Hi, we need a four-wheel robot car kit for schools and coding clubs. Pupils build it with ordinary hand tools and no soldering, then program it. Plan on 5,000 a year. The lessons are written for the STM32F103C8T6 processor, so that stays. It must follow 18 mm black tape on a pale floor, notice things in its way at 200 mm from its nose, left and right, and measure distances up to 2 m ahead and to both sides. It should also obey a common 38 kHz infrared hand set.

On a smooth floor I want at least 0.5 m/s, even as the cells run down. It carries 200 g of the pupils' own modules and must still turn round in a maze lane 300 mm wide. Leave 15 mm free under the belly for cables and door strips. Our storage trays take 240 x 170 x 125 mm, and the car should stay under 700 g with its cells. Those are two protected 18650s in series, 18.4 x 68 mm each, 7.4 V together. The teacher swaps them without tools, and the class should be able to read the voltage. It's only used in dry classrooms.

Schools own drawers full of wheels and speed discs for the common hobby gear motor, so keep its interfaces: a 5.4 mm shaft, 3.7 mm over two flats, standing out 9 mm on the wheel side, and two 3 mm mounting holes 17.5 mm apart, 20 mm behind the shaft. Pupils should be able to open a drive and change a gear. We have milling, turning, laser cutting, presses, bending, printing, plastic and rubber moulding in house, and suppliers for castings, extrusions, coating, circuit boards, fasteners and hobby parts.

# The design

**What turning in a narrow lane asks**

The car may weigh 0.61 kg, plus 0.2 kg of modules, so each wheel carries 0.81 x 9.81 / 4 = 2 N. On uneven ground two diagonal wheels carry it all, 4 N each.

Steered front wheels lose at once. With a 110 mm wheelbase and 30 degrees of lock, the car's centre line runs on a radius of 110 / tan 30 = 190 mm, so the turn needs well over 500 mm. I drive all four wheels and turn by running the two sides against each other. The furthest point from the middle is the line sensor's corner, 120 mm forward and 23.5 mm aside, so the car sweeps a circle of about 245 mm.

The price is scrub. With 110 mm between the axles and 129 mm between the wheels' middles, the driving share of the friction is 55 / 85 = 0.65. At a friction of 0.8, a wheel needs 0.8 x 2 N x 0.65 x 32.5 mm = 0.034 N m; at 1.0 it needs 0.042 N m. This sizes the drives.

**Fitting four motors and two cells between the wheels**

The tyres' inner faces are 104 mm apart. Motors lying across the car would take 2 x (25 + 18.8) = 88 mm with their gearboxes, leaving 16 mm between them. A cell holder 41 mm wide would then have to lie between the axles, where its lid couldn't slide out to the tail. So the motors lie along the car, tail to tail. Their terminals then stand 4.4 mm apart, so the wheelbase is hardly longer than it must be.

The cells hang under the tail, between the rear gearboxes. On the deck they would sit under the controller, which would have to come off at each swap. Below, a lid slides off toward the tail, and finger notches let each cell be lifted out. The inner shaft ends clear the holder by 1.1 mm. The lowest points are the motor brackets, 19.5 mm above the floor.

**Ratio and motor**

I take a size 130 motor wound for the full pack: 12 ohm, 12,500 rpm at 8.4 V. The ratio is caught from both sides. At 30:1 the rated wheel torque would be 0.026 N m, less than a turn asks. At 70:1 and 6.4 V the car would do 0.46 m/s, too slow. The train gives 51.5:1.

Torque is 5.7 mN m/A x 51.5 x 0.6 = 0.176 N m/A above 0.07 A idle. At 0.33 A the winding makes 1.3 W and the wheel gets 0.045 N m, barely above the 0.042 for a friction of 1.0, even with the load shared evenly.

A crown gear turns the drive through the right angle. Three spur stages follow, each of 45 teeth in sum at module 0.5, so all share one centre distance of 11.25 mm and need only two axes: a 2 mm steel pin and the output shaft itself. A worm would need fewer gears but wastes more torque and can't be turned by hand, which spoils it for teaching.

A sealed bought gear motor would not let pupils change a gear. Ours opens with two screws and an unhooked strap. At 20,000 of each piece a year, moulding fits: ABS for case and lid, acetal for the gears and the shaft. Moulding asks for draft, so the shaft tapers by 0.6 degrees a side away from its gear, and the bores of the case and of the gear that runs loose on it follow.

**Hanging the drives from a flat plate**

The chassis is a plate of 5052 aluminium, 200 x 100 x 1.5 mm, laser cut and anodised, with rows of spare holes for the pupils' modules. A load of 4 N between the axles bends the unpierced plate by 4 x 110³ / (48 x 70,000 x 28) = 0.06 mm; the holes add to that. Acrylic 3 mm thick would be stiff enough too, but tends to crack at the corners of slots.

The shafts lie 11.2 mm below the plate, so a speed disc above 22 mm across would hit it. A slot of 17 x 7 mm over each inner shaft end makes room for 27 mm, which needs 2 x √(13.5² - 11.2²) = 15 mm. The slots lie over the axles, where a load between them bends the plate least.

Each gearbox bears against the plate's underside between two flat T-shaped brackets that drop through slots. Two M3 x 25 bolts go in from outside. The inner bracket is steel with tapped collars, because no hand reaches a nut beside the cell holder; the outer one is plain stamped aluminium. The bolt heads clear the wheel by 1.2 mm, which sets how far out it sits.

**Wheels**

The rim is moulded ABS on the shaft's two flats, with small ribs that crush to hold it. The tyre is natural rubber, stretched on. Its crown is round, so the car stands on the middle of each tread.

**Seeing tape, chair legs and walls**

An ultrasonic module on a small servo sweeps 90 degrees to each side; three fixed modules would need three sets of leads and leave gaps. The head turns about a vertical axis, so the servo lifts nothing and has only inertia and its lead's stiffness to overcome.

Two infrared sensors look forward from 33.5 mm either side of the middle. Their emitters are pulsed at 38 kHz, so steady daylight doesn't count, and a trimmer sets the range.

Three such channels, 15.5 mm apart, look down at the tape. The emitter tips are 23.5 mm above the floor, so a bare receiver would see far more than its own strip. A black moulded hood gives each a slit 1.6 mm wide. I estimate readings of 0.8, 0.1 and 0.8 of white with tape under the middle, still to be tested.

**Controller, supply and leads**

The controller stands on 30 mm posts, which leaves room for leads beneath. Two of the posts stand over the front motors; their lower screws have heads 0.8 mm high and clear the cans by 0.4 mm.

Each motor has its own MOSFET bridge, good for 1.5 A against 0.7 A at stall. Bipolar bridges would lose a volt or two and turn it into heat in every turn. A 2 A resettable fuse and a switched MOSFET guard the supply, and a small voltmeter shows it. The right-hand motors' leads come off the controller ahead of the display; 6 mm further back, the rear one would hang over the last digit.

Leads from below pass one rubber grommet with a 12 mm bore. A cable tie on each side keeps pulls off the motors' terminals. The ranger's lead hangs in a free loop for the sweep. Motors, voltmeter and cell holder come with their leads soldered, so pupils only plug.

**Building and mending it**

Grommet, standoffs and cell holder go on the bare plate first, since the motors cover some screw heads. Then come the brackets from above, the gear motors from below and the bolts from outside. Line sensor, servo, small boards and voltmeter follow, then the controller, the ranger's head, the wheels and the cells. To mend a drive, unplug its lead and cut the tie, pull the wheel, take out two bolts and lower it. At the rear the cells' lid must come off first, as the shaft's inner end would catch on it.

**Check against the brief**

- Size: met, 210 x 154 x 112 mm for trays of 240 x 170 x 125 mm.
- Mass: met on an estimate of 610 g against 700 g; to be weighed.
- Speed: met by calculation, 0.63 m/s at 6.4 V before drag. At the 0.5 m/s asked, (6.4 - 4.5) / 12.4 = 0.15 A a motor leaves a push of 0.2 of the weight, far above rolling drag.
- Payload of 200 g: to be tested. With the load shared evenly and a friction of 0.8, turning needs 0.034 N m of the rated 0.045; at a friction of 1.0 it needs 0.042, too close to call. The free deck lies about 45 mm ahead of the middle, so modules there load the front wheels more. At a friction of 0.8, two diagonal wheels alone need 0.068 N m each, over the rating; how long the motors bear that has to be worked out.
- 300 mm lane: 245 mm if the car turns about its middle. A load at one end shifts that point, so to be tested.
- Belly: met, 19.5 mm against 15 mm.
- Tape: to be tested. The sensors sit higher than I'd like; longer posts could lower them by 8 mm.
- Obstacles at 200 mm: to be tested. The wheels reach 77 mm from the middle, so a thin leg straight ahead of a tyre may be missed; the sensors then need more splay than 2 degrees.
- 2 m ahead and aside: within the module's usual 4 m; to be tested on soft targets.
- Hand set: to be tested. Its receiver looks to the left from under the controller's edge, so it may not hear from the right, and the car's own 38 kHz emitters may drown it. If so, it must move above the controller, and they must pause.
- Processor: met, an STM32F103C8T6 on the controller, beside its crystal, and programmed through the debug header.
- Voltage display: readable, but the diode in its supply makes it read 0.2 to 0.3 V low. The diode must go, and the socket then refuse the battery's plug.
- Cell swap without tools, mounting holes (3.1 mm, 17.5 mm apart, 20 mm behind the shaft), drives that open, no soldering for pupils: met.
- Hand tools: drivers, a hexagon key, a spanner and pliers fit the fasteners; whether pupils can press on wheels and pinions has to be tried.
- Hobby wheels: missed on the shaft's round, which draft takes from 5.4 to 5.2 mm at the end, so the fit is to be tested; its flats (3.7 mm) and length (9 mm) are met. Both ends need less draft, the inner one for the speed discs, and the bores that follow it must change too; how little still leaves the mould has to be tried.
- Speed discs: missed above 27 mm across, which is all that the plate's slots have room for; smaller ones are to be tested on the tapered inner end. At the rear a disc must be under 5.8 mm thick, or the cells' lid can't slide past. The schools' discs have to be measured for both.

The weakest spot is a wheel held fast on full cells. The output gear's tooth roots then see an estimated 66 MPa, close to what acetal bears, so the gear's face must grow beyond 2.2 mm. On an even floor the tyre slips first, at 2 N x 32.5 mm = 0.065 N m, against 0.11 N m at stall; a jammed wheel is the case to test. The motor then makes 0.7² x 12 = 5.9 W against its rated 1.3 W, and its 0.7 A never opens the 2 A fuse, so the can could burn a pupil: safety with a jammed wheel is missed. Each motor needs a thermal cut-out on its can; a stall test has to set its temperature, and room must be found for it. The drives have no seals, so grit will wear them; how fast in a dry classroom has to be tested.

**Hot motors, a weak gear and ill-fitting school parts**

The model that follows has neither the motors' thermal cut-outs, nor the shaft's smaller draft, nor the wider output gear yet, and its voltmeter still has the diode. All four hold up its release, and so do the speed discs until the schools' own are measured and tried.

design.py (build123d, millimetres) builds the pieces and their assembly, and ends with product, the parts list, where each made piece names the folder of its shop programs. Its other words: bodies: what moves as one, the first standing still; joins: how the copies of a body hold; joints: a tree, each at 0 in the pose drawn; holds_by: the pair that keeps a setting, or hand, or load; stops: copies that meet at the end of a range; couples: gears, screws, belts and cables; rolls: how it runs on the floor; cables: drawn only; order: each copy with the way it comes from, and how far; show: about six seconds of the product at work; comes_out: pulls right out; along: threaded on before the wire is fixed; bends: pressed aside as the other moves; in_place: wound, tied or threaded where it sits; yearly: how many are made in a year; spec: the ratings, loads, sizes and flows of such a product; drives: what moves each axis; tools: tool points with their payload. Part 1 of 3:

FILE: design.py
"""Four-wheel teaching robot car. x is forward, y is left; the origin lies on the floor between the wheels."""

import math

from build123d import *


# Running gear
WHEELBASE, TRACK = 110, 129
MOTOR_TRACK = 75  # between the middles of the left and right gearboxes
CORNERS = {"rear right": (-1, -1), "front right": (1, -1), "rear left": (-1, 1), "front left": (1, 1)}
WHEEL_ANGLE = 48

# Tyre
TYRE_D, TYRE_W, TYRE_SHOULDER = 65, 25, 4
TYRE_WALL = 2.5
TYRE_STRETCH = 0.6  # radial, on the rim's seat
RING_GROOVES = [(0, 0.8), (-3.6, 0.5), (3.6, 0.5), (-7.7, 0.5), (7.7, 0.5)]  # place, width
RING_DEPTH, CROSS_DEPTH, CROSS_W, CROSS_GROOVES = 0.5, 0.8, 0.6, 44
CROSS_SWEEP = [(2.2, 13), (2.2, 7.7), (1.2, 3.6)]  # half of the S: along the tread, across it

# Rim
RIM_R, LIP_R, LEDGE_R, RIM_WALL = 25.75, 22.3, 19.7, 1.6
BAND_H, BAND_W = 0.8, 20.2  # the band between the tyre's beads
SPOKES, SPOKE_TOP, SPOKE_BACK, SPOKE_TIP, SPOKE_ROOT_R, SPOKE_FILLET = 5, 11, 8, 4.6, 9.8, 3.5
DISH_R, DISH_FLOOR, CAP_R, CAP_TOP = 8.6, 7, 4.3, 9.3
RIB_T, RIB_H = 1.2, 3  # behind each spoke
HUB_D, HUB_CORE_D, HUB_SOCKET, HUB_PLAY = 8.6, 3.5, 8, 0.06
CRUSH_RIB_D, CRUSH = 1.2, 0.1  # a rib bites into each flat of the shaft

# Gearbox: the output shaft is its z axis, the motor lies at -x, the halves meet at z = 0
BOX_W, BOX_T, BOX_FRONT, BOX_BACK, BOX_R = 22.4, 18.8, 11.2, 25.2, 5
BOX_WALL, BOX_FLOOR, DRAFT, RUNNING_DRAFT = 1.2, 1.3, 1, 0.6
CRADLE_END, CRADLE_T = 36.3, 17.4
HOOK_X, HOOK_L, HOOK_W, HOOK_H = 28.5, 2.7, 5, 1.2
MOUNT_X, MOUNT_PITCH, MOUNT_D, MOUNT_BOSS_D = 20, 17.5, 3.1, 5  # TT gear motor's mounting holes
CASE_SCREW_X, CASE_SCREW_Y, CASE_SCREW_SEAT, CASE_BOSS_D = 21.8, 4.8, 7.6, 4
PEGS, PEG_D, PEG_H, PEG_BOSS_D, PEG_SOCKET_D = [(-7, -9.4), (8.1, 8.1)], 1.5, 2, 3.2, 3.8
PEG_SLOT = 0.4  # the first peg places the lid; the second clocks it, in a slot that is so much longer than wide
LUG_X, LUG_W, LUG_T, LUG_HOLE = 13.9, 5.2, 2.6, 2.4
PIP_D, PIP_H, SHAFT_BOSS_D, PIN_BOSS_D = 4, 2, 7.2, 4.2
STRAP_T, STRAP_W, STRAP_R, STRAP_WEB = 1.2, 11.5, 3, 3
STRAP_EYE_W, STRAP_STRETCH = 14, 0.2  # its width round the motor's rear boss; how far each leg is drawn into its hook

# Gear train, module 0.5: 26/8 x 35/10 x 28/17 x 33/12 = 51.5 to 1
MODULE, PRESSURE_ANGLE, BACKLASH = 0.5, 20, 0.1
PINION, CROWN = (8, 0.5, 0.7, 1.2), 26  # teeth; then profile shift, addendum and dedendum, in modules
CROWN_PINION, SECOND_WHEEL = (10, 0.55, 0.85, 1.55), (35, -0.55, 1.25, 1.15)
SECOND_PINION, THIRD_WHEEL = (17, 0, 1.1, 1.45), (28, 0, 1.15, 1.4)
THIRD_PINION, OUTPUT_WHEEL = (12, 0.5, 0.9, 1.55), (33, -0.5, 1.25, 1.2)
CENTRES = MODULE * (CROWN_PINION[0] + SECOND_WHEEL[0]) / 2  # tips clear roots by 0.15; with all the bores' play taken up, the contact ratio is still over 1.15
ROOT_R = 0.4 * MODULE  # rounds the roots of the second gear, the third gear and the output wheel
CROWN_Z, CROWN_DISC, CROWN_RING, CROWN_PINION_TOP, CROWN_HUB_D = -4.3, 1.5, (6.1, 7.1), 1.1, 3.55
SECOND_Z, THIRD_Z, OUTPUT_Z = -1.2, 3, 5.5  # undersides
FACE_W, OUTPUT_FACE_W, END_PLAY = 2, 2.2, 0.1
PINION_L, PINION_CAP, PINION_GRIP = 4.5, 0.8, 0.02  # its bore's depth; the closed end; a light press (1% strain), as the knurl takes the torque
PIN_D, PIN_L, PIN_PLAY, PIN_SLIP = 2, 18, 0.08, 0.03  # the pin lies captive between a pocket in each half
SHAFT_D, SHAFT_FLATS, SHAFT_OUT, SHAFT_CORE_D, SHAFT_PLAY = 5.4, 3.7, 9, 1.6, 0.12  # TT gear motor's shaft
SHAFT_IN = 6.5  # its free end, which carries the gate's vestige, stays 1.1 off the cell holder

# Size 130 motor
MOTOR_D, MOTOR_FLATS, MOTOR_L, MOTOR_CAP_L = 20.1, 15.1, 25, 5
MOTOR_BOSS_D, MOTOR_BOSS_H, MOTOR_SHAFT_D, MOTOR_SHAFT_L = 6.1, 1.6, 2, 9.4
KNURL_TEETH, KNURL_RISE = 12, 0.02  # a straight knurl holds the pinion
MOTOR_TAIL_D, MOTOR_TAIL_H = 10, 2.3  # the size 130 end cap's bearing boss
MOTOR_TAB_Y, MOTOR_TAB_L = 8, 2.5
MOTOR_X = BOX_BACK + 0.1  # its front face, behind the output shaft

# Chassis
PLATE_L, PLATE_W, PLATE_T, PLATE_R, PLATE_X = 200, 100, 1.5, 7, 10
AXLE_Z = TYRE_D / 2
PLATE_Z = AXLE_Z + BOX_W / 2
DECK_Z = PLATE_Z + PLATE_T
M3_HOLE, M2_HOLE = 3.2, 2.2
NOSE_ROW_X, NOSE_ROW_Y, NOSE_ROW_PITCH = 106.5, 15, 8
GRID_PITCH, GRID_ROWS = 16, [(99.5, 4.8), (90.5, M3_HOLE)]  # rows of five: x, diameter
SPARE_PAIRS = [(NOSE_ROW_X, 9.3, 3), (94, 43, 3), (79.5, 43, 3), (70.5, 43, 3), (83, 27, 3), (82, 15, 3), (80, 9, 3), (73, 9, 3), (68, 32, 4),
               (36, 16, 4.2), (20, 16, 4.5), (14, 42.3, 3), (5, 14, 3), (-67, 26, 3)]  # x, y to each side, diameter
SPARE_HOLES = [(78, 0, 3), (68, 0, 4.5), (42, -13, 2), (31.5, 9.7, 3), (31.5, -18.3, 3)]
SERVO_WAY_X, SERVO_WAY_D = 27.7, 12
TIE_SLOT_X, TIE_SLOT_L, TIE_SLOT_W = 15.7, 26, 3.5
DISC_SLOT_L, DISC_SLOT_W = 17, 7  # over each inner shaft end, for speed discs up to 27 mm across
GROMMET_X = 3.5  # the leads from below come up here
RUBBER_GROMMET_HOLE, RUBBER_GROMMET_T, RUBBER_GROMMET_BORE, RUBBER_GROMMET_OD, RUBBER_GROMMET_F, RUBBER_GROMMET_H = 16, PLATE_T, 12, 21, 2, 5.5
TIE_Y, TIE_W, TIE_T, TIE_SPAN, TIE_HEAD = 19, 2.5, 1, 5, (4.6, 4.6, 3.4)  # a cable tie each side keeps pulls off the motors' terminals
BRACKET_HEAD_W, BRACKET_HEAD_H, BRACKET_W, BRACKET_R, BRACKET_HOLE, SLOT_PLAY = 12, 4.3, 8.4, 0.8, 3.4, 0.3
COLLAR_D, COLLAR_H = 4.5, 1.3  # drawn and tapped M3 in the inner brackets
COLLAR_RELIEF, HEAD_RELIEF = (COLLAR_D + 0.5, PLATE_T / 2 + COLLAR_H + 0.4), 4  # notches that pass the collars and clear the upper bolt's head
LOW_HEAD_D, LOW_HEAD_H = 6, 0.8  # the screws of the controller's front posts clear the motors under them by 0.4

# Boards and what they stand on
BOARD_T, LEAD_HOLE, LEAD_L, PIN_SIDE, PITCH, XH_PITCH = 1.6, 1, 3, 0.64, 2.54, 2.5
PIN_SEAT = PIN_SIDE - 0.04  # a contact grips its pin
STANDOFF_AF, SMALL_STANDOFF_AF, SHORT_POST, SERVO_POST, TALL_POST = 4.7, 4, 10, 20, 30
CONTROLLER_X, CONTROLLER_L, CONTROLLER_W, CONTROLLER_R = -31, 98, 75, 4
CONTROLLER_HOLES = [(x, y) for x in (-45, 45) for y in (-33.5, 33.5)]
OBSTACLE_X, OBSTACLE_Y, OBSTACLE_SPLAY = 75.5, 33.5, 2
LINE_X, LINE_POSTS, LINE_CHANNELS = 97.8, [(0, -9.4), (0, 9.4)], (-15.5, 0, 15.5)
FLOOR_EMITTER_X, FLOOR_RECEIVER_X = 18.7, 12
HOOD_WALL, HOOD_L, HOOD_W, HOOD_EAR_W, HOOD_DEPTH = 1.5, 8.2, 39, 6.4, 8.4  # under the line sensor
HOOD_SLIT, HOOD_NOZZLE = (5, 1.6), (7.4, 3.8)  # along and across the car; with tape under the middle, the channels read 0.8, 0.1 and 0.8 of white
RECEIVER_T, RECEIVER_W, RECEIVER_H, LENS_R, LENS_X, LENS_Z = 3, 6, 7, 2.1, 1.2, 4  # 38 kHz receivers
RECEIVER_LEG, SLEEVE_T = 2, 0.3
HOOD_BACK = FLOOR_RECEIVER_X - RECEIVER_W / 2 - 0.2 - HOOD_WALL
HOOD_LENSES = [(FLOOR_RECEIVER_X, y, RECEIVER_T / 2 + LENS_X) for y in LINE_CHANNELS]
HOOD_SLITS = [(HOOD_BACK + HOOD_L / 2, y) for y in LINE_CHANNELS]
REMOTE_X, SIDE_Y = 7, 45.5
METER_X, METER_PITCH, METER_L, METER_W, METER_H, METER_BOARD_T = -12.9, 27, 22.4, 14, 8, 1
HOLDER_X, HOLDER_L, HOLDER_W, HOLDER_H, HOLDER_FLOOR, HOLDER_SEAT = -46.5, 77, 41, 20.7, 2, 2.2  # under the tail
HOLDER_HOLES, CELL_PITCH, CELL_D, CELL_L = [(-15, 0), (15, 0)], 19.3, 18.4, 68  # protected 18650 cells
HOLDER_WALL, FINGER_X, FINGER_W = 1.5, -28, 15  # the finger notches lie behind the rear gearboxes
LID_T, LID_SKIRT, LID_RAIL, LID_PLAY, LID_CATCH = 1.5, 3, (0.8, 1.3), 0.1, 0.4  # the rail's groove: deep, wide

# Pan head: 9 g servo, its origin on the output's axis under the ears
PAN_X = 70
SERVO_L, SERVO_W, SERVO_EARS, SERVO_EAR_T, SERVO_PITCH = 22.8, 12.2, 32.3, 2.5, 27.8
SERVO_UP, SERVO_DOWN, SERVO_MID, SERVO_COLLAR_D, SERVO_COLLAR_H = 6.8, 15.9, 5.3, 11.6, 4
SERVO_EAR_SLIT, SERVO_LABEL, SERVO_LABEL_Z = 1.1, (19, 0.4, 8.5), -6
SPLINE_D, SPLINE_H, SPLINE_TEETH = 4.8, 3, 21
HORN_REACH, HORN_T, HORN_HUB_D, HORN_SCREW_Y = 15.5, 1.5, 7, 9
SERVO_POSTS = [(20.5, -9), (20.5, 9)]
SQUARE_NUT = (4, 4, 1.2)  # DIN 562 M2, under the servo's ears
SERVO_Z = DECK_Z + SERVO_POST + BOARD_T
SPLINE_TOP = SERVO_UP + SERVO_COLLAR_H + SPLINE_H
HORN_TOP = SPLINE_TOP + 1
RANGER_X, RANGER_W, RANGER_H, RANGER_T = 10, 45, 20, 1.2  # its pins lie RANGER_X before the pan axis
CAN_D, CAN_H, CAN_PITCH = 16, 12, 26
GAUZE_D, GAUZE_PITCH, GAUZE_MESH = CAN_D - 3, 1.2, 0.8
SOCKET_H, BAR_H = 8.5, 2.5
XH_W, XH_H, XH_FLOOR, XH_WALL, XH_SIDE_X, PLUG_H = 5.75, 7, 2, 0.85, 1.2, 7.5  # JST XH
JUMPER_PLUG_H, WIRE_D, WIRE_PITCH = 14, 1.2, 1.25

# Outlines of the boards: middle x, y, length, width, corner radius
OUTLINES = {
    "Controller": (0, 0, CONTROLLER_L, CONTROLLER_W, CONTROLLER_R),
    "Obstacle sensor": (6, 0, 40, 16, 2),
    "Line sensor": (5.2, 0, 34, 47, 1),
    "Remote board": (-8.5, -8.5, 24, 24, 1.5),
    "Ranger carrier": (1.5, 0, 27, 24, 1.5),
    "Servo plate": (6, 0, 36, 25, 2),
}
BOARD_HOLES = {
    "Controller": [*((x, y, M3_HOLE) for x, y in CONTROLLER_HOLES), (-40, 6, 2.5), (-37, 30.5, 3)],
    "Obstacle sensor": [(0, 0, M3_HOLE)],
    "Line sensor": [(x, y, M3_HOLE) for x, y in LINE_POSTS],
    "Remote board": [(0, 0, M3_HOLE), (0, -17, M3_HOLE)],
    "Ranger carrier": [(0, 0, M2_HOLE), (0, -HORN_SCREW_Y, 1.9), (0, HORN_SCREW_Y, 1.9), *((x, y, 2.5) for x in (-9, 12) for y in (-9, 9))],
    "Servo plate": [*((x, y, M3_HOLE) for x, y in SERVO_POSTS), (SERVO_MID + SERVO_PITCH / 2, 0, M2_HOLE), (SERVO_MID, -9.4, 2.8), (SERVO_MID, 9.4, 2.8)],
}
SERVO_WINDOW, SERVO_SLOT_L = (SERVO_L + 0.4, SERVO_W + 0.4, 0.5), 21


def row(count, pitch=PITCH, x=0):
    return [(x, (k - (count - 1) / 2) * pitch) for k in range(count)]


def two_rows(count):
    return [(x, y) for _, y in row(count) for x in (-PITCH / 2, PITCH / 2)]


# Where each leaded part's pins pass through its board, from pin 1 on
LEADS = {
    **{f"XH socket {n}": row(n, XH_PITCH) for n in (2, 3, 4, 5)},
    **{f"XH side socket {n}": row(n, XH_PITCH) for n in (3, 4, 5)},
    "Motor header": row(2), "Spare header": row(3), "Power header": row(2), "Servo header": row(3), "Debug header": row(4),
    "Enable header": two_rows(4), "Boot header": two_rows(2),
    "Ranger socket": row(4), "Display socket": row(5), "Radio socket": [(x, -y) for x, y in two_rows(4)],  # as the nRF24L01 module counts them
    "Motor driver": [*row(8, x=-1.5 * PITCH)[::-1], *row(8, x=1.5 * PITCH)],
    "Key": [*row(2, 6.5, -2.25), *row(2, 6.5, 2.25)],
    "Power switch": [*row(3, 2, -2.5), *row(3, 2, 2.5)],
    "Trimmer": [(0, -PITCH), (PITCH, 0), (0, PITCH)],
    "Buzzer": row(2, 5), "Crystal": row(2, 4.9),
    "Receiver": row(3), "Echo receiver": row(3), "Floor receiver": row(3), "Emitter": row(2), "Floor emitter": row(2),
    "Bulk capacitor": [], "Choke": [], "Processor": [],
}

# The large parts of each board: reference: piece, x, y, turn; those in UNDERSIDE hang below the line sensor
FRONT_ROW, SECOND_ROW = 45, 38.3
PARTS = {
    "Controller": {
        "SW1": ("Power switch", -37.3, -32, 0), "J1": ("XH socket 2", -28.7, -33, 90), "J2": ("XH socket 2", -20.3, -33, 90),
        "J3": ("Motor header", 30.5, -34, 90), "J4": ("Motor header", 38, -34, 90), "J5": ("Motor header", 24.5, 34, 90), "J6": ("Motor header", 32, 34, 90),
        "J7": ("XH socket 3", FRONT_ROW, -25, 0), "J8": ("XH socket 3", FRONT_ROW, -14, 0), "J9": ("XH socket 5", FRONT_ROW, 0, 0),
        "J10": ("XH socket 3", FRONT_ROW, 14, 0), "J11": ("XH socket 3", FRONT_ROW, 25, 0),
        "J12": ("XH socket 3", SECOND_ROW, -25, 0), "J13": ("XH socket 3", SECOND_ROW, -14, 0), "J14": ("XH socket 4", SECOND_ROW, 0, 0),
        "J15": ("XH socket 3", SECOND_ROW, 14, 0), "J16": ("XH socket 3", SECOND_ROW, 25, 0),
        "J17": ("XH socket 4", 31.6, -5, 0), "J18": ("XH socket 5", 0.3, 15.8, 90),
        "J19": ("Servo header", 1, -29.5, 90), "J20": ("Spare header", -11.8, -33, 90), "J21": ("Spare header", -3.4, -33, 90), "J22": ("Power header", 5, -33, 90),
        "J23": ("Spare header", -8, -29.5, 90), "J24": ("Display socket", 10, -26, 90), "J25": ("Radio socket", 9, -8.8, 90), "J26": ("Radio socket", -1, 23.5, 90),
        "J27": ("Enable header", 18.3, 0.3, 0), "J28": ("Boot header", -45, 2, 0), "J29": ("Debug header", -43, 19.7, 0),
        "U2": ("Motor driver", 21.7, -17, -90), "U3": ("Motor driver", 21.7, 17, 90),
        "SW2": ("Key", -26, 32, 90), "SW3": ("Key", -9.5, 32, 90), "SW4": ("Key", 7, 32, 90),
        "RV1": ("Trimmer", 14, -33, 0), "BZ1": ("Buzzer", 1.8, -19.3, 0), "Y1": ("Crystal", -13, 2, 0), "Y2": ("Crystal", -32, 19.5, 90),
        "C1": ("Bulk capacitor", -40, -17, 0), "L1": ("Choke", -28, -22.5, 90), "U1": ("Processor", -3, 3, 0),
    },
    "Obstacle sensor": {"J1": ("XH side socket 3", -5.4, 0, 0), "RV1": ("Trimmer", 7, 0, 0), "U2": ("Echo receiver", 20.8, -2.9, 0), "D1": ("Emitter", 15.5, 4.4, 0)},
    "Line sensor": {
        "J1": ("XH side socket 5", -5.4, 0, 0), "RV1": ("Trimmer", 3.2, 0, 0),  # a driver reaches the trimmer through the plate's middle nose hole
        **{f"U{k + 2}": ("Floor receiver", FLOOR_RECEIVER_X, y - LENS_Z - 1, -90) for k, y in enumerate(LINE_CHANNELS)},
        **{f"D{k + 1}": ("Floor emitter", FLOOR_EMITTER_X, y, 0) for k, y in enumerate(LINE_CHANNELS)},
    },
    "Remote board": {"J1": ("XH side socket 3", -12.5, -12, 90), "U1": ("Receiver", -3.5, -9.5, 90)},
    "Ranger carrier": {"J1": ("XH side socket 4", -4.7, 0, 0), "J2": ("Ranger socket", RANGER_X, 0, 0)},
    "Servo plate": {},
}
UNDERSIDE = ("XH side socket 5", "Floor receiver", "Floor emitter")
CHOKE_SIDE, CHOKE_H, CAPACITOR_D, CAPACITOR_H = 7.3, 4, 6.3, 6
CRYSTAL_L, CRYSTAL_W = 11, 4.6  # HC-49S

UP = (Align.CENTER, Align.CENTER, Align.MIN)
DOWN = (Align.CENTER, Align.CENTER, Align.MAX)
SLOPE, RUNNING_SLOPE = math.tan(math.radians(DRAFT)), math.tan(math.radians(RUNNING_DRAFT))


def polar(radius, degrees):
    return radius * math.cos(math.radians(degrees)), radius * math.sin(math.radians(degrees))


def flatted(diameter, flats):
    """A circle with two flats across x."""
    with BuildSketch() as shape:
        Circle(diameter / 2)
        Rectangle(flats, diameter + 1, mode=Mode.INTERSECT)
    return shape.sketch


def section(*corners):
    """Half of a turned shape, from (radius, z) corners."""
    with BuildSketch(Plane.XZ) as shape:
        with BuildLine():
            Polyline(*corners, close=True)
        make_face()
    return shape.sketch


# ---------------------------------------------------------------- chassis


def make_chassis_plate():
    sides = (-1, 1)
    holes = [(NOSE_ROW_X, s * (NOSE_ROW_Y + k * NOSE_ROW_PITCH), 3) for s in sides for k in range(4)]
    holes += [(x, y, d) for x, d in GRID_ROWS for _, y in row(5, GRID_PITCH)]
    holes += [(x, s * y, d) for x, y, d in SPARE_PAIRS for s in sides] + SPARE_HOLES + [(SERVO_WAY_X, 0, SERVO_WAY_D)]
    holes += [(x, y, M3_HOLE) for x, y in (*TALL_POSTS, *PAN_POSTS, *SHORT_POSTS, *HANGING_POSTS, *HOLDER_SCREWS, (REMOTE_X, -SIDE_Y))]
    holes += [(x, y, M2_HOLE) for x, y in METER_POSTS]
    holes += [(GROMMET_X, 0, RUBBER_GROMMET_HOLE), *((s * (TIE_SPAN + TIE_T) / 2, y, 3) for s in sides for _, y in TIES)]
    outer, inner = (MOTOR_TRACK + BOX_T + PLATE_T) / 2, (MOTOR_TRACK - BOX_T - PLATE_T) / 2
    with BuildPart() as plate:
        with BuildSketch():
            with Locations((PLATE_X, 0)):
                RectangleRounded(PLATE_L, PLATE_W, PLATE_R)
            for x, y, d in holes:
                with Locations((x, y)):
                    Circle(d / 2, mode=Mode.SUBTRACT)
            with Locations((TIE_SLOT_X, 0)):
                SlotOverall(TIE_SLOT_L, TIE_SLOT_W, rotation=90, mode=Mode.SUBTRACT)
            for sx, sy in CORNERS.values():
                x = sx * (WHEELBASE / 2 - MOUNT_X)
                with Locations((x, sy * outer), (x, sy * inner)):
                    Rectangle(BRACKET_W + SLOT_PLAY, PLATE_T + SLOT_PLAY, mode=Mode.SUBTRACT)
                with Locations((x, sy * (inner - COLLAR_RELIEF[1] / 2))):
                    Rectangle(*COLLAR_RELIEF, mode=Mode.SUBTRACT)
                with Locations((x, sy * PLATE_W / 2)):
                    Rectangle(HEAD_RELIEF, PLATE_W - 2 * outer, mode=Mode.SUBTRACT)
                with Locations((sx * WHEELBASE / 2, sy * (MOTOR_TRACK - BOX_T - DISC_SLOT_W) / 2)):
                    RectangleRounded(DISC_SLOT_L, DISC_SLOT_W, 1, mode=Mode.SUBTRACT)
        extrude(amount=PLATE_T)
    return plate.part


def bracket_blank():
    """A T that drops through the plate; its head bears on the deck, and the gearbox hangs on its stem."""
    neck = BOX_W / 2 + PLATE_T
    with BuildPart() as bracket:
        with BuildSketch() as outline:
            with Locations((0, neck + BRACKET_HEAD_H / 2)):
                RectangleRounded(BRACKET_HEAD_W, BRACKET_HEAD_H, BRACKET_R)
            with Locations((0, (neck - MOUNT_PITCH / 2) / 2)):
                Rectangle(BRACKET_W, neck + MOUNT_PITCH / 2)
            with Locations((0, -MOUNT_PITCH / 2)):
                Circle(BRACKET_W / 2)
        extrude(outline.sketch, PLATE_T / 2, both=True)
    return bracket.part


def make_motor_bracket():
    with BuildPart() as bracket:
        add(bracket_blank())
        with Locations(*row(2, MOUNT_PITCH)):
            Hole(BRACKET_HOLE / 2)
    return bracket.part


def make_tapped_bracket():
    """On the gearbox's inner side; the bolts screw into it, so that no nut has to be held."""
    with BuildPart() as bracket:
        add(bracket_blank())
        with Locations(*row(2, MOUNT_PITCH)):
            Cylinder(COLLAR_D / 2, PLATE_T / 2 + COLLAR_H, align=UP)
            Hole(1.5)
    return bracket.part


def make_grommet():
    with BuildPart() as grommet:
        with Locations((0, 0, RUBBER_GROMMET_F / 2), (0, 0, -RUBBER_GROMMET_T - RUBBER_GROMMET_F / 2)):
            Cylinder(RUBBER_GROMMET_OD / 2, RUBBER_GROMMET_F)
        fillet(grommet.edges(), 0.4 * RUBBER_GROMMET_F)
        with Locations((0, 0, -RUBBER_GROMMET_T / 2)):
            Cylinder(RUBBER_GROMMET_HOLE / 2, RUBBER_GROMMET_T)  # the groove that the plate sits in
        with Locations((0, 0, RUBBER_GROMMET_F)):
            Cylinder(RUBBER_GROMMET_BORE / 2, RUBBER_GROMMET_H, align=DOWN, mode=Mode.SUBTRACT)
        fillet(grommet.edges().filter_by(GeomType.CIRCLE).filter_by(lambda e: abs(e.radius - RUBBER_GROMMET_BORE / 2) < 0.01), 0.2 * RUBBER_GROMMET_F)
    return grommet.part


def make_cable_tie():
    """Drawn tight round the plate and four wires; its origin lies on the deck."""
    inside = PLATE_T + WIRE_D
    with BuildPart() as tie:
        with BuildSketch(Plane.XZ):
            with Locations((0, -inside / 2)):
                RectangleRounded(TIE_SPAN + 2 * TIE_T, inside + 2 * TIE_T, 0.3 + TIE_T)
                RectangleRounded(TIE_SPAN, inside, 0.3, mode=Mode.SUBTRACT)
        extrude(amount=TIE_W / 2, both=True)
        with Locations((0, 0, -inside - TIE_T / 2)):
            Box(*TIE_HEAD, align=DOWN)  # ratchet
    return tie.part


# ---------------------------------------------------------------- wheel


def tyre_section(inset):
    """The tyre's body, inset from its skin: a spherical crown with round shoulders."""
    with BuildSketch() as shape:
        Circle(TYRE_D / 2 - inset)
        with Locations((RIM_R - TYRE_STRETCH, 0)):
            Rectangle(TYRE_D, TYRE_W - 2 * inset, align=(Align.MIN, Align.CENTER), mode=Mode.INTERSECT)
        fillet(shape.vertices().group_by(Axis.X)[-1 if len(shape.vertices()) == 4 else -2], TYRE_SHOULDER - inset)
    return shape.sketch


def make_tyre():
    sweep_line = CROSS_SWEEP + [(-u, -z) for u, z in CROSS_SWEEP[::-1]]
    with BuildPart() as cross_groove:
        with BuildSketch(Plane.YZ.offset(RIM_R + 1.5)):
            with BuildLine():
                Polyline(*[(CROSS_W / 2 - u, z) for u, z in sweep_line], *[(-CROSS_W / 2 - u, z) for u, z in sweep_line[::-1]], close=True)
            make_face()
        extrude(amount=TYRE_D / 2 - RIM_R, dir=(1, 0, 0))
        with BuildSketch(Plane.XZ.rotated((0, 0, -30))):
            add(tyre_section(CROSS_DEPTH))
        revolve(revolution_arc=60, mode=Mode.SUBTRACT)
    with BuildPart() as tyre:
        with BuildSketch(Plane.XZ.rotated((0, 0, 180 / CROSS_GROOVES))):
            add(tyre_section(0))
            add(tyre_section(TYRE_WALL), mode=Mode.SUBTRACT)
            with Locations(*row(2, TYRE_W, RIM_R - TYRE_STRETCH)):
                RegularPolygon(TYRE_STRETCH, 4, mode=Mode.SUBTRACT)  # lead-in of the beads
            for z, width in RING_GROOVES:
                with Locations((math.sqrt((TYRE_D / 2) ** 2 - z * z) - RING_DEPTH, z)):
                    Polygon((0, -width / 3), (1, -width), (1, width), (0, width / 3), align=None, mode=Mode.SUBTRACT)
        revolve()
        with PolarLocations(0, CROSS_GROOVES):
            add(cross_groove.part, mode=Mode.SUBTRACT)
    return tyre.part


HUB_END = MOTOR_TRACK / 2 + BOX_T / 2 + SHAFT_OUT - HUB_SOCKET - TRACK / 2


def make_rim():
    face, band, ledge, floor = TYRE_W / 2, BAND_W / 2, SPOKE_BACK - RIM_WALL, DISH_FLOOR - RIM_WALL
    bore, hub_root = RIM_R - RIM_WALL, HUB_D / 2 + (floor - HUB_END) * SLOPE
    crush_rib = revolve(section((0, 0.6), (CRUSH_RIB_D / 4, 0.6), (CRUSH_RIB_D / 2, 1.6), (CRUSH_RIB_D / 2, HUB_SOCKET), (0, HUB_SOCKET)))
    with BuildPart() as rim:
        with BuildSketch(Plane.XY.offset(SPOKE_BACK)) as star:
            with BuildLine():
                Polyline(*[p for a in range(0, 360, 360 // SPOKES) for p in (
                    polar(LIP_R + 1, a - math.degrees(SPOKE_TIP / 2 / LIP_R)), polar(LIP_R + 1, a + math.degrees(SPOKE_TIP / 2 / LIP_R)), polar(SPOKE_ROOT_R, a + 180 / SPOKES))], close=True)
            make_face()
            fillet(star.vertices().sort_by_distance((0, 0, 0))[:SPOKES], SPOKE_FILLET)
        extrude(amount=SPOKE_TOP - SPOKE_BACK - 0.5, taper=3)
        extrude(rim.faces().sort_by(Axis.Z)[-1], 0.5, taper=40)
        revolve(section((LIP_R - 1.5, SPOKE_TOP), (LIP_R + 2, SPOKE_TOP), (LIP_R + 2, SPOKE_BACK + 0.5), (LIP_R, SPOKE_BACK + 0.5)), mode=Mode.SUBTRACT)  # the spokes' tips fall to the ledge
        with Locations((0, 0, SPOKE_TOP + 0.7)):
            with PolarLocations(15, SPOKES):
                Sphere(1.1, mode=Mode.SUBTRACT)  # dimples
        revolve(section((LEDGE_R, SPOKE_BACK), (LIP_R - 0.3, SPOKE_BACK), (LIP_R, face - 0.6), (LIP_R + 0.6, face), (RIM_R - 0.6, face), (RIM_R, face - 0.6), (RIM_R + 0.05, band),
                        (RIM_R + BAND_H - 0.3, band - 0.2), (RIM_R + BAND_H + 0.05, -band), (RIM_R + 0.05, -band), (RIM_R, 0.4 - face), (RIM_R - 0.4, -face),
                        (bore + 0.3, -face), (bore, 0.3 - face), (bore - 0.3, ledge - 0.6), (bore - 0.9, ledge), (LEDGE_R + 0.1, ledge)))  # barrel
        revolve(section((0, HUB_END), (HUB_D / 2, HUB_END), (hub_root, floor - 0.6), (hub_root + 0.6, floor), (DISH_R, floor), (DISH_R + 0.9, SPOKE_BACK), (0, SPOKE_BACK)))  # hub
        with BuildSketch(Plane.XY.offset(SPOKE_BACK)):
            with PolarLocations((DISH_R - 1 + bore) / 2, SPOKES):
                Rectangle(bore - DISH_R + 1, RIB_T)
        extrude(amount=-RIB_H, taper=DRAFT)
        revolve(section((0, CAP_TOP), (CAP_R - 0.4, CAP_TOP), (CAP_R - 0.1, CAP_TOP - 0.3), (CAP_R, DISH_FLOOR), (0, DISH_FLOOR)))  # cap
        revolve(section((0, CAP_TOP), (CAP_R - 0.4, CAP_TOP), (CAP_R - 0.1, CAP_TOP - 0.3), (CAP_R, DISH_FLOOR), (DISH_R - 1.2, DISH_FLOOR), (DISH_R, SPOKE_TOP), (0, SPOKE_TOP)), mode=Mode.SUBTRACT)  # dish
        with BuildSketch(Plane.XY.offset(HUB_END)):  # socket for the TT gear motor's shaft
            add(flatted(SHAFT_D + HUB_PLAY, SHAFT_FLATS + HUB_PLAY))
        extrude(amount=HUB_SOCKET, mode=Mode.SUBTRACT)
        chamfer(rim.faces().sort_by(Axis.Z)[0].inner_wires()[0].edges(), 0.4)
        with Locations((0, 0, HUB_END)):
            with PolarLocations(SHAFT_FLATS / 2 - CRUSH + CRUSH_RIB_D / 2, 2):
                add(crush_rib)
        revolve(section((0, HUB_END + 1), (HUB_CORE_D / 2, HUB_END + 1), (HUB_CORE_D / 2 - 0.35, CAP_TOP - RIM_WALL), (0, CAP_TOP - RIM_WALL)), mode=Mode.SUBTRACT)
    return rim.part


# ---------------------------------------------------------------- gear motor


def tooth_half_angle(gear, radius):
    """Half of an involute tooth's thickness at that radius, in radians."""
    teeth, shift, *_ = gear
    pitch, pressure = MODULE * teeth / 2, math.radians(PRESSURE_ANGLE)
    there = math.acos(min(1, pitch * math.cos(pressure) / radius))
    thickness = MODULE * (math.pi / 2 + 2 * shift * math.tan(pressure)) - BACKLASH / 2
    return thickness / 2 / pitch + math.tan(pressure) - pressure - math.tan(there) + there


def gear_outline(gear, bore, root_radius=0):
    """Spur teeth, one of them on +x."""
    teeth, shift, addendum, dedendum = gear
    root, tip = MODULE * (teeth / 2 + shift - dedendum), MODULE * (teeth / 2 + shift + addendum)
    start = max(root, MODULE * teeth / 2 * math.cos(math.radians(PRESSURE_ANGLE)))
    radii, step = (start, (2 * start + tip) / 3, tip), 360 / teeth
    at = lambda r, k, side: polar(r, k * step + side * math.degrees(tooth_half_angle(gear, r)))
    foot = root if start - root > 0.05 else start
    with BuildSketch() as outline:
        with BuildLine():
            for k in range(teeth):
                ThreePointArc(*[at(r, k, -1) for r in radii])
                Line(at(tip, k, -1), at(tip, k, 1))
                ThreePointArc(*[at(r, k, 1) for r in radii[::-1]])
                Polyline(*[at(start, k, 1), at(foot, k, 1), at(foot, k + 1, -1), at(start, k + 1, -1)][::1 if foot < start else 3])
        make_face()
        if root_radius:
            fillet(outline.vertices().sort_by_distance((0, 0, 0))[:2 * teeth], root_radius)
        Circle(bore / 2, mode=Mode.SUBTRACT)
    return outline.sketch


def make_motor_pinion():
    with BuildPart() as pinion:
        extrude(gear_outline(PINION, MOTOR_SHAFT_D - PINION_GRIP), PINION_L + PINION_CAP, dir=(0, 0, 1))
        with Locations((0, 0, PINION_L)):
            Cylinder(MOTOR_SHAFT_D / 2, PINION_CAP, align=UP)  # stops on the shaft's end
        chamfer(pinion.faces().sort_by(Axis.Z)[0].inner_wires()[0].edges(), 0.15)
    return pinion.part


def make_crown_gear():
    top = -MODULE * (PINION[0] / 2 + PINION[1] - 1) - CROWN_Z
    with BuildPart() as tooth:
        for radius in CROWN_RING:  # at each radius the tooth is the rack that rolls on the pinion there
            rolling = radius * PINION[0] / CROWN
            lean = math.tan(math.acos(min(0.985, MODULE * PINION[0] / 2 * math.cos(math.radians(PRESSURE_ANGLE)) / rolling)))
            half = math.pi * radius / CROWN - rolling * tooth_half_angle(PINION, rolling) - BACKLASH * 0.6
            width = lambda z: half - (z + CROWN_Z + rolling) * lean
            with BuildSketch(Plane.YZ.offset(radius)):
                Polygon((-width(CROWN_DISC), CROWN_DISC), (width(CROWN_DISC), CROWN_DISC), (width(top), top), (-width(top), top), align=None)
        loft(ruled=True)
    with BuildPart() as crown:
        Cylinder(CROWN_RING[1] + 0.1, CROWN_DISC, align=UP)
        with PolarLocations(0, CROWN):
            add(tooth.part)
        extrude(gear_outline(CROWN_PINION, PIN_D), CROWN_PINION_TOP - CROWN_Z, dir=(0, 0, 1))
        Cylinder(CROWN_HUB_D / 2, THIRD_Z - END_PLAY - CROWN_Z, align=UP)
        Hole((PIN_D + PIN_PLAY) / 2)
    return crown.part


def compound_gear(wheel, pinion, height, low_bore, high_bore):
    with BuildPart() as gear:
        extrude(gear_outline(wheel, low_bore, ROOT_R), FACE_W, dir=(0, 0, 1))
        extrude(gear_outline(pinion, low_bore, ROOT_R), height, dir=(0, 0, 1))
        revolve(section((0, 0), (low_bore / 2, 0), (high_bore / 2, height), (0, height)), mode=Mode.SUBTRACT)
        chamfer([e for e in gear.edges().filter_by(GeomType.CIRCLE) if e.is_closed], 0.15)
    return gear.part


def journal_radius(z):
    """The shaft tapers away from its gear, for draft, and so do the bores of the case and the second gear."""
    return SHAFT_D / 2 - max(OUTPUT_Z - z, z - OUTPUT_Z - OUTPUT_FACE_W, 0) * RUNNING_SLOPE


def make_second_gear():
    top = OUTPUT_Z - END_PLAY
    return compound_gear(SECOND_WHEEL, SECOND_PINION, top - SECOND_Z, *[2 * journal_radius(z) + SHAFT_PLAY for z in (SECOND_Z, top)])


def make_third_gear():
    return compound_gear(THIRD_WHEEL, THIRD_PINION, BOX_T / 2 - BOX_FLOOR - END_PLAY - THIRD_Z, PIN_D + PIN_PLAY, PIN_D + PIN_PLAY)


def make_output_shaft():
    low, high, shoulder, flat = -BOX_T / 2 - SHAFT_IN, BOX_T / 2 + SHAFT_OUT, BOX_T / 2 + 0.5, SHAFT_FLATS / 2
    with BuildPart() as shaft:
        revolve(section((0, low), (journal_radius(low) - 0.3, low), *[(journal_radius(z), z) for z in (low + 0.3, OUTPUT_Z, OUTPUT_Z + OUTPUT_FACE_W, high - 0.3)], (journal_radius(high) - 0.3, high), (0, high)))
        with BuildSketch(Plane.XZ):
            with BuildLine():  # flats of the free end, for a speed disc
                Polyline((flat, -shoulder), (SHAFT_D, -shoulder), (SHAFT_D, low), (flat + (low + shoulder) * RUNNING_SLOPE, low), close=True)
            make_face()
            with BuildLine():  # flats that drive the wheel
                Polyline((flat, shoulder), (SHAFT_D, shoulder), (SHAFT_D, high), (flat - 0.3, high), (flat, high - 0.8), close=True)
            make_face()
            mirror(about=Plane.YZ)
        extrude(amount=SHAFT_D, both=True, mode=Mode.SUBTRACT)
        with BuildSketch(Plane.XY.offset(OUTPUT_Z)):
            add(gear_outline(OUTPUT_WHEEL, SHAFT_CORE_D, ROOT_R))
        extrude(amount=OUTPUT_FACE_W, dir=(0, 0, 1))
        with Locations((0, 0, OUTPUT_Z)):
            Cylinder(SHAFT_BOSS_D / 2, BOX_T / 2 - BOX_FLOOR - END_PLAY - OUTPUT_Z, align=UP)  # thrust collar
        revolve(section((0, low), *[(SHAFT_CORE_D / 2 + abs(z) * RUNNING_SLOPE, z) for z in (low, 0, high)], (0, high)), mode=Mode.SUBTRACT)  # cored from both ends
    return shaft.part


def gearbox_plan(inset):
    with BuildSketch() as plan:
        with Locations(((BOX_FRONT - BOX_BACK) / 2, 0)):
            Rectangle(BOX_FRONT + BOX_BACK - 2 * inset, BOX_W - 2 * inset)
        fillet(plan.vertices().group_by(Axis.X)[-1], BOX_R - inset)
    return plan.sketch


def cradle_block(diameter, flats, front, back, side):
    """Half of a flatted round along x, from -front to -back, on one side of the parting; its ends have draft."""
    with BuildPart() as block:
        with BuildSketch(Plane.YZ.offset(-back)):
            add(flatted(diameter, flats), rotation=90)
        extrude(amount=back - front, dir=(1, 0, 0))
        with BuildSketch():
            with Locations((-(front + back) / 2, 0)):
                Rectangle(back - front, 2 * diameter)
        extrude(amount=side * flats, taper=DRAFT * 0.75, mode=Mode.INTERSECT)
    return block.part


MOUNTS = row(2, MOUNT_PITCH, -MOUNT_X)
CASE_SCREWS = row(2, 2 * CASE_SCREW_Y, -CASE_SCREW_X)


def cored_hole(diameter, z):
    """A hole that has its diameter at z, and widens toward the joint face."""
    with BuildPart() as hole:
        revolve(section((0, 0), (diameter / 2 + abs(z) * RUNNING_SLOPE, 0), (diameter / 2, z), (0, z)))
    return hole.part


def gearbox_half(side):
    """What the case (side -1) and the lid (side 1) have in common."""
    depth = BOX_T / 2 - BOX_FLOOR
    with BuildPart() as chamber:
        extrude(gearbox_plan(BOX_WALL), depth, dir=(0, 0, side), taper=DRAFT)
        fillet(chamber.faces().sort_by(Axis.Z)[-1 if side > 0 else 0].edges(), BOX_WALL / 2)
        for places, diameter in ((MOUNTS, MOUNT_BOSS_D), (CASE_SCREWS, CASE_BOSS_D), (PEGS, PEG_SOCKET_D if side > 0 else PEG_BOSS_D)):
            with Locations(*[Location((x, y, 0), (90 - 90 * side, 0, 0)) for x, y in places]):
                Cone(diameter / 2, diameter / 2 + depth * SLOPE, depth, align=UP, mode=Mode.SUBTRACT)
        with BuildSketch():  # webs tie the screws' bosses to the back wall
            with Locations(*row(2, 2 * CASE_SCREW_Y, -BOX_BACK)):
                Rectangle(2 * (BOX_BACK - CASE_SCREW_X), CASE_BOSS_D - 1)
        extrude(amount=side * depth, taper=-DRAFT, mode=Mode.SUBTRACT)
    with BuildPart() as half:
        extrude(gearbox_plan(0), BOX_T / 2, dir=(0, 0, side), taper=DRAFT)
        chamfer(half.faces().sort_by(Axis.Z)[-1 if side > 0 else 0].edges(), 0.3)
        add(cradle_block(BOX_W - 0.1, CRADLE_T, BOX_BACK - 0.8, CRADLE_END, side))
        with BuildSketch():
            with Locations((LUG_X - 0.5, 0)):
                RectangleRounded(LUG_W + 1, LUG_W, 0.8)
            with Locations((LUG_X, 0)):
                Circle(LUG_HOLE / 2, mode=Mode.SUBTRACT)
        extrude(amount=side * LUG_T / 2)
        with BuildSketch(Plane.XZ):  # the strap's hook, with a ramp toward the motor's tail
            with BuildLine():
                Polyline(*[(-HOOK_X - x, side * (CRADLE_T / 2 + z)) for x, z in ((0, 0), (0, HOOK_H), (HOOK_L / 3, HOOK_H), (HOOK_L, 0.2), (HOOK_L, 0))], close=True)
            make_face()
        extrude(amount=HOOK_W / 2, both=True)
        add(chamber.part, mode=Mode.SUBTRACT)
        add(cradle_block(MOTOR_D + 0.1, MOTOR_FLATS + 0.1, BOX_BACK, CRADLE_END + 2, side), mode=Mode.SUBTRACT)
        with Locations((-BOX_BACK + BOX_WALL / 2, 0, 0)):
            Cylinder(MOTOR_BOSS_D / 2 + 0.05, BOX_WALL + 0.4, rotation=(0, 90, 0), mode=Mode.SUBTRACT)  # centres the motor
        with Locations(*MOUNTS):
            add(cored_hole(MOUNT_D, side * BOX_T / 2), mode=Mode.SUBTRACT)
    return half.part


def make_gearbox_case():
    floor = BOX_FLOOR - BOX_T / 2
    with BuildPart() as case:
        add(gearbox_half(-1))
        for x, diameter, top in ((0, SHAFT_BOSS_D, SECOND_Z), (-CENTRES, PIN_BOSS_D, CROWN_Z)):  # the gears run on these
            with Locations((x, 0, floor)):
                Cone(diameter / 2 + (top - floor) * SLOPE, diameter / 2, top - END_PLAY - floor, align=UP)
        with Locations(*[(x, y, floor) for x, y in CASE_SCREWS]):
            Cylinder(CASE_BOSS_D / 2 + 0.9, 1.6, align=UP)
        with Locations(*PEGS):
            Cone(PEG_D / 2, PEG_D / 2 - 0.1, PEG_H, align=UP)
        add(cored_hole(2 * journal_radius(-BOX_T / 2) + SHAFT_PLAY, -BOX_T / 2), mode=Mode.SUBTRACT)
        with Locations((-CENTRES, 0, floor)):
            Cylinder((PIN_D + PIN_SLIP) / 2, BOX_T, align=UP, mode=Mode.SUBTRACT)
        with Locations(*CASE_SCREWS):
            add(cored_hole(M2_HOLE, -CASE_SCREW_SEAT), mode=Mode.SUBTRACT)
            with Locations((0, 0, -CASE_SCREW_SEAT)):
                Cylinder(2, BOX_T, align=DOWN, mode=Mode.SUBTRACT)
    return case.part


def make_gearbox_lid():
    floor = BOX_T / 2 - BOX_FLOOR
    mouth = PEG_D - 0.1 + 2 * floor * RUNNING_SLOPE
    peg_line = math.degrees(math.atan2(PEGS[1][1] - PEGS[0][1], PEGS[1][0] - PEGS[0][0]))
    with BuildPart() as lid:
        add(gearbox_half(1))
        with Locations((0, 0, BOX_T / 2)):
            Cone(SHAFT_BOSS_D / 2 + 0.5, SHAFT_BOSS_D / 2 + 0.3, 0.5, align=UP)
        with Locations((-CENTRES, 0, BOX_T / 2)):
            Cone(PIP_D / 2 + 0.1, PIP_D / 2, PIP_H, align=UP)
        Cylinder((SHAFT_D + SHAFT_PLAY) / 2, 2 * BOX_T, mode=Mode.SUBTRACT)
        with Locations((-CENTRES, 0, 0)):
            Cylinder((PIN_D + PIN_SLIP) / 2, PIN_L - floor + 0.2, align=UP, mode=Mode.SUBTRACT)
        with Locations(PEGS[0]):
            add(cored_hole(PEG_D - 0.1, floor), mode=Mode.SUBTRACT)
        with BuildSketch():  # the slot points at the round hole
            with Locations(PEGS[1]):
                SlotOverall(mouth + PEG_SLOT, mouth, rotation=peg_line)
        extrude(amount=floor, taper=RUNNING_DRAFT, mode=Mode.SUBTRACT)
        with Locations(*CASE_SCREWS):
            add(cored_hole(1.45, floor - 0.6), mode=Mode.SUBTRACT)  # pilots of the tapping screws
    return lid.part


STRAP_LEG = MOTOR_X + MOTOR_L - HOOK_X + STRAP_WEB - STRAP_STRETCH
STRAP_WINDOW = (HOOK_L + 0.3, HOOK_W + 0.4)
STRAP_HOLE = MOTOR_TAIL_D + 0.3


def strap_outline(wall):
    """The inside of the strap, grown by a wall; its legs open a little, for draft."""
    half = lambda x: CRADLE_T / 2 + wall + (x - (MOTOR_X + MOTOR_L - CRADLE_END)) * RUNNING_SLOPE
    with BuildSketch() as outline:
        ridge = [(-wall - half(0) * SLOPE, 0)] if wall else []  # along the parting
        Polygon((-wall, -half(-wall)), (STRAP_LEG, -half(STRAP_LEG)), (STRAP_LEG, half(STRAP_LEG)), (-wall, half(-wall)), *ridge, align=None)
        fillet(outline.vertices().group_by(Axis.X)[-2], STRAP_R + wall)
    return outline.sketch


def make_motor_strap():
    """A U round the motor's tail; its origin is the middle of the face that bears on the end cap."""
    with BuildPart() as strap:
        with BuildSketch(Plane.XZ):
            add(strap_outline(STRAP_T))
            add(strap_outline(0), mode=Mode.SUBTRACT)
        extrude(amount=STRAP_EYE_W / 2, both=True)
        with BuildSketch():
            with BuildLine():  # the legs narrow beyond the bends
                Polyline((STRAP_R + 0.5, STRAP_EYE_W / 2), (2 * STRAP_R + 1, STRAP_W / 2), (STRAP_LEG, STRAP_W / 2), (STRAP_LEG, STRAP_EYE_W / 2), close=True)
            make_face()
            mirror(about=Plane.XZ)
        extrude(amount=CRADLE_T, both=True, mode=Mode.SUBTRACT)
        with Locations((STRAP_LEG - STRAP_WEB - STRAP_WINDOW[0] / 2, 0, 0)):
            Box(*STRAP_WINDOW, 2 * CRADLE_T, mode=Mode.SUBTRACT)
        Cylinder(STRAP_HOLE / 2, 4 * STRAP_T, rotation=(0, 90, 0), mode=Mode.SUBTRACT)
    return strap.part


def make_motor_can():
    with BuildPart() as can:
        extrude(flatted(MOTOR_D, MOTOR_FLATS), MOTOR_CAP_L - MOTOR_L)
        fillet(can.faces().sort_by(Axis.Z)[-1].edges(), 0.6)
        Cylinder(MOTOR_BOSS_D / 2, MOTOR_BOSS_H, align=UP)
        Cylinder(MOTOR_SHAFT_D / 2 + 0.02, 2 * MOTOR_L, mode=Mode.SUBTRACT)
    return can.part


def make_motor_cap():
    with BuildPart() as cap:
        with BuildSketch(Plane.XY.offset(-MOTOR_L)):
            add(flatted(MOTOR_D - 0.8, MOTOR_FLATS - 0.8))
        extrude(amount=MOTOR_CAP_L)
        fillet(cap.faces().sort_by(Axis.Z)[0].edges(), 1.2)
        with Locations((0, 0, -MOTOR_L)):
            Cylinder(MOTOR_TAIL_D / 2, MOTOR_TAIL_H, align=DOWN)
            with Locations(*row(2, 2 * MOTOR_TAB_Y)):
                Box(2, 0.4, MOTOR_TAB_L, align=DOWN)  # brush terminals
            Cylinder(MOTOR_SHAFT_D / 2 + 0.02, MOTOR_CAP_L, align=UP, mode=Mode.SUBTRACT)
    return cap.part


def dowel(diameter, length):
    with BuildPart() as pin:
        Cylinder(diameter / 2, length, align=UP)
        chamfer(pin.edges().filter_by(GeomType.CIRCLE), 0.2)
    return pin.part


def make_motor_rotor():
    length = MOTOR_L - END_PLAY + MOTOR_SHAFT_L
    with BuildPart() as rotor:
        add(dowel(MOTOR_SHAFT_D, length))
        with BuildSketch(Plane.XY.offset(length - PINION_L)):
            with PolarLocations(MOTOR_SHAFT_D / 2 + KNURL_RISE - 0.15, KNURL_TEETH):
                RegularPolygon(0.15, 4)
        extrude(amount=PINION_L - 0.5)
    return rotor.part


def make_gear_pin():
    return dowel(PIN_D, PIN_L)


# ---------------------------------------------------------------- bare boards


def seat(board, reference):
    """Where a part sits, in its board's coordinates."""
    piece, x, y, turn = PARTS[board][reference]
    return Location((x, y, 0), (0, 0, turn)) * (Rot(180, 0, 0) if piece in UNDERSIDE else Pos(0, 0, BOARD_T))


def lead_places(board, reference):
    return [(seat(board, reference) * Pos(x, y)).position for x, y in LEADS[PARTS[board][reference][0]]]


def bare_board(name):
    x, y, length, width, radius = OUTLINES[name]
    with BuildPart() as board:
        with BuildSketch():
            with Locations((x, y)):
                RectangleRounded(length, width, radius)
            for x, y, d in BOARD_HOLES[name]:
                with Locations((x, y)):
                    Circle(d / 2, mode=Mode.SUBTRACT)
            if PARTS[name]:
                with Locations(*[(p.X, p.Y) for reference in PARTS[name] for p in lead_places(name, reference)]):
                    Circle(LEAD_HOLE / 2, mode=Mode.SUBTRACT)
        extrude(amount=BOARD_T)
    return board.part


def make_controller():
    return bare_board("Controller")


def make_obstacle_sensor():
    return bare_board("Obstacle sensor")


def make_line_sensor():
    return bare_board("Line sensor")


def make_remote_board():
    return bare_board("Remote board")


def make_ranger_carrier():
    return bare_board("Ranger carrier")


def make_servo_plate():
    with BuildPart() as plate:
        add(bare_board("Servo plate"))
        with BuildSketch():
            with Locations((SERVO_MID, 0)):
                RectangleRounded(*SERVO_WINDOW)
            with Locations((SERVO_MID - SERVO_PITCH / 2, 0)):
                SlotOverall(SERVO_SLOT_L, M2_HOLE, rotation=90)
        extrude(amount=BOARD_T, mode=Mode.SUBTRACT)
    return plate.part


# ---------------------------------------------------------------- parts on the boards; each stands on z = 0


def pins(piece, top, side=PIN_SIDE):
    with BuildPart() as leads:
        with Locations(*[(x, y, -LEAD_L) for x, y in LEADS[piece]]):
            Box(side, side, LEAD_L + top, align=UP)
    return leads.part


def xh_shell(ways):
    length = (ways + 1) * XH_PITCH - 0.1
    with BuildPart() as shell:
        Box(XH_W, length, XH_H, align=UP)
        with Locations((0, 0, XH_FLOOR)):
            Box(XH_W - 2 * XH_WALL, length - 2 * XH_WALL, XH_H, align=UP, mode=Mode.SUBTRACT)
            with Locations(*row(2, (ways - 1) * XH_PITCH + 0.6, XH_W / 2)):
                Box(2 * XH_WALL + 0.2, 1.2, XH_H, align=UP, mode=Mode.SUBTRACT)  # keyways
        with Locations(*row(ways, XH_PITCH)):
            Box(PIN_SIDE, PIN_SIDE, XH_H - 0.5, align=UP)
    return shell.part


SIDE_ENTRY = Location((-XH_SIDE_X, 0, XH_W / 2), (0, -90, 0))  # a side socket's shell lies with its mouth to -x

def make_xh_socket(ways):
    with BuildPart() as socket:
        add(xh_shell(ways))
        add(pins(f"XH socket {ways}", 0))
    return socket.part


def make_xh_side_socket(ways):
    with BuildPart() as socket:
        with Locations(SIDE_ENTRY):
            add(xh_shell(ways))
        add(pins(f"XH side socket {ways}", (XH_W + PIN_SIDE) / 2))
        with Locations(*[(-XH_SIDE_X / 2, y, XH_W / 2) for _, y in row(ways, XH_PITCH)]):
            Box(XH_SIDE_X, PIN_SIDE, PIN_SIDE)
        with Locations(*row(2, (ways + 1) * XH_PITCH - 0.1 - XH_WALL)):
            Box(2 * XH_SIDE_X, XH_WALL, XH_W / 2, align=UP)  # feet
    return socket.part


def make_xh_plug(ways):
    length = (ways + 1) * XH_PITCH - 0.1
    with BuildPart() as plug:
        Box(XH_W - 2 * XH_WALL, length - 2 * XH_WALL, PLUG_H, align=UP)
        chamfer(plug.faces().sort_by(Axis.Z)[0].edges(), 0.3)
        with Locations(*[(x, y, 0.5) for x, y in row(2, (ways - 1) * XH_PITCH + 0.6, XH_W / 2 - XH_WALL)]):
            Box(1.4, 0.9, PLUG_H - 1, align=UP)  # keys
        with Locations((0, 0, PLUG_H)):
            Box(XH_W - 1, length - 0.2, 0.9, align=DOWN)  # grip
            with Locations(*row(ways, XH_PITCH)):
                Box(2.2, 1.8, 1.5, align=DOWN, mode=Mode.SUBTRACT)
        with Locations(*row(ways, XH_PITCH)):
            Box(PIN_SEAT, PIN_SEAT, XH_H - XH_FLOOR, align=UP, mode=Mode.SUBTRACT)
    return plug.part


def make_header_bar(piece):
    with BuildPart() as bar:
        with BuildSketch() as cells:
            with Locations(*LEADS[piece]):
                Rectangle(PITCH, PITCH)
            chamfer(cells.vertices(), 0.4)
            with Locations(*LEADS[piece]):
                Rectangle(PIN_SEAT, PIN_SEAT, mode=Mode.SUBTRACT)
        extrude(amount=BAR_H)
    return bar.part


def make_header_pins(piece):
    return pins(piece, BAR_H + 6)


def make_debug_pins():
    with BuildPart() as bent:
        add(pins("Debug header", BAR_H + 2))
        with Locations(*[(x, y, BAR_H + 2) for x, y in LEADS["Debug header"]]):
            Box(6, PIN_SIDE, PIN_SIDE, align=(Align.MAX, Align.CENTER, Align.MAX))
    return bent.part


def make_pin_socket(piece):
    with BuildPart() as socket:
        with Locations(*LEADS[piece]):
            Box(PITCH, PITCH, SOCKET_H, align=UP)
        add(pins(piece, 0, 0.5))
        with Locations(*[(x, y, SOCKET_H) for x, y in LEADS[piece]]):
            Box(PIN_SEAT, PIN_SEAT, 6.5, align=DOWN, mode=Mode.SUBTRACT)
            Box(1.3, 1.3, 0.5, align=DOWN, mode=Mode.SUBTRACT)
    return socket.part


def make_jumper_plug(ways):
    with BuildPart() as plug:
        Box(PITCH, ways * PITCH, JUMPER_PLUG_H, align=UP)
        with Locations(*row(ways)):
            Box(PIN_SEAT, PIN_SEAT, 6.5, align=UP, mode=Mode.SUBTRACT)
            with Locations((0, 0, JUMPER_PLUG_H)):
                Box(1.7, 1.7, 2, align=DOWN, mode=Mode.SUBTRACT)
            with Locations((-PITCH / 2, 0, 3)):
                Box(0.8, 1.5, 3, align=UP, mode=Mode.SUBTRACT)  # latch windows
    return plug.part


def make_jumper():
    with BuildPart() as jumper:
        Box(2 * PITCH - 0.1, PITCH - 0.1, 6.2, align=UP)
        with Locations((-PITCH / 2, 0), (PITCH / 2, 0)):
            Box(PIN_SEAT, PIN_SEAT, 7, align=UP, mode=Mode.SUBTRACT)
        with Locations((0, 0, 5.2)):
            Box(3.8, 1.2, 1, align=UP, mode=Mode.SUBTRACT)
    return jumper.part


def make_motor_driver():
    with BuildPart() as driver:
        Box(10, 20.3, 3.8, align=UP)  # socket
        with Locations((0, 0, 3.8)):
            Box(6.4, 19.4, 3.7, align=UP)
        chamfer(driver.faces().sort_by(Axis.Z)[-1].edges(), 0.4)
        with Locations((0, 9.7, 7.5)):
            Cylinder(1, 1.6, mode=Mode.SUBTRACT)  # notch at pin 1
        add(pins("Motor driver", 0, 0.5))
    return driver.part


def make_driver_legs():
    with BuildPart() as legs:
        with Locations(*[(math.copysign(3.6, x), y, 3.8) for x, y in LEADS["Motor driver"]]):
            Box(0.8, 1.4, 2, align=UP)
    return legs.part


def make_key():
    with BuildPart() as key:
        Box(6, 6, 3.2, align=UP)
        Cylinder(1.75, 5, align=UP)
        with GridLocations(4.4, 4.4, 2, 2):
            Cylinder(0.5, 3.9, align=UP)
        add(pins("Key", 2, 0.6))
    return key.part


def make_key_cover():
    with BuildPart() as cover:
        with BuildSketch(Plane.XY.offset(3.2)):
            Rectangle(6, 6)
            Circle(1.8, mode=Mode.SUBTRACT)
            with GridLocations(4.4, 4.4, 2, 2):
                Circle(0.5, mode=Mode.SUBTRACT)
        extrude(amount=0.3)
    return cover.part


def make_power_switch():
    with BuildPart() as switch:
        Box(7, 7, 7.5, align=UP)
        chamfer(switch.faces().sort_by(Axis.Z)[-1].edges(), 0.3)
        add(pins("Power switch", 0, 0.5))
    return switch.part


def make_switch_plunger():
    with BuildPart() as plunger:
        with Locations((0, 0, 7.5)):
            Box(3.2, 3.6, 2.6, align=UP)
            Box(2, 3, 5.5, align=UP)
        chamfer(plunger.faces().sort_by(Axis.Z)[-1].edges(), 0.3)
    return plunger.part


def make_trimmer():
    with BuildPart() as trimmer:
        Box(6.8, 6.8, 4.8, align=UP)
        chamfer(trimmer.edges().filter_by(Axis.Z), 0.3)
        with Locations((0, 0, 4.8)):
            Cylinder(1.6, 0.5, mode=Mode.SUBTRACT)
            Box(2.6, 0.6, 2, mode=Mode.SUBTRACT)
            Box(0.6, 2.6, 2, mode=Mode.SUBTRACT)
        add(pins("Trimmer", 0, 0.5))
    return trimmer.part


def make_buzzer():
    with BuildPart() as buzzer:
        Cylinder(4.8, 9, align=UP)
        fillet(buzzer.faces().sort_by(Axis.Z)[-1].edges(), 0.4)
        with Locations((0, 0, 9)):
            Hole(1.1, 3)
        add(pins("Buzzer", 0, 0.5))
    return buzzer.part


def crystal_can():
    with BuildPart() as can:
        with BuildSketch():
            SlotOverall(CRYSTAL_L, CRYSTAL_W, rotation=90)
        extrude(amount=0.7)
        with BuildSketch():
            SlotOverall(10, 3.7, rotation=90)
        extrude(amount=3.5)
        fillet(can.faces().sort_by(Axis.Z)[-1].edges(), 0.5)
    return can.part


def make_crystal():
    with BuildPart() as crystal:
        add(crystal_can())
        add(pins("Crystal", 0, 0.45))
    return crystal.part
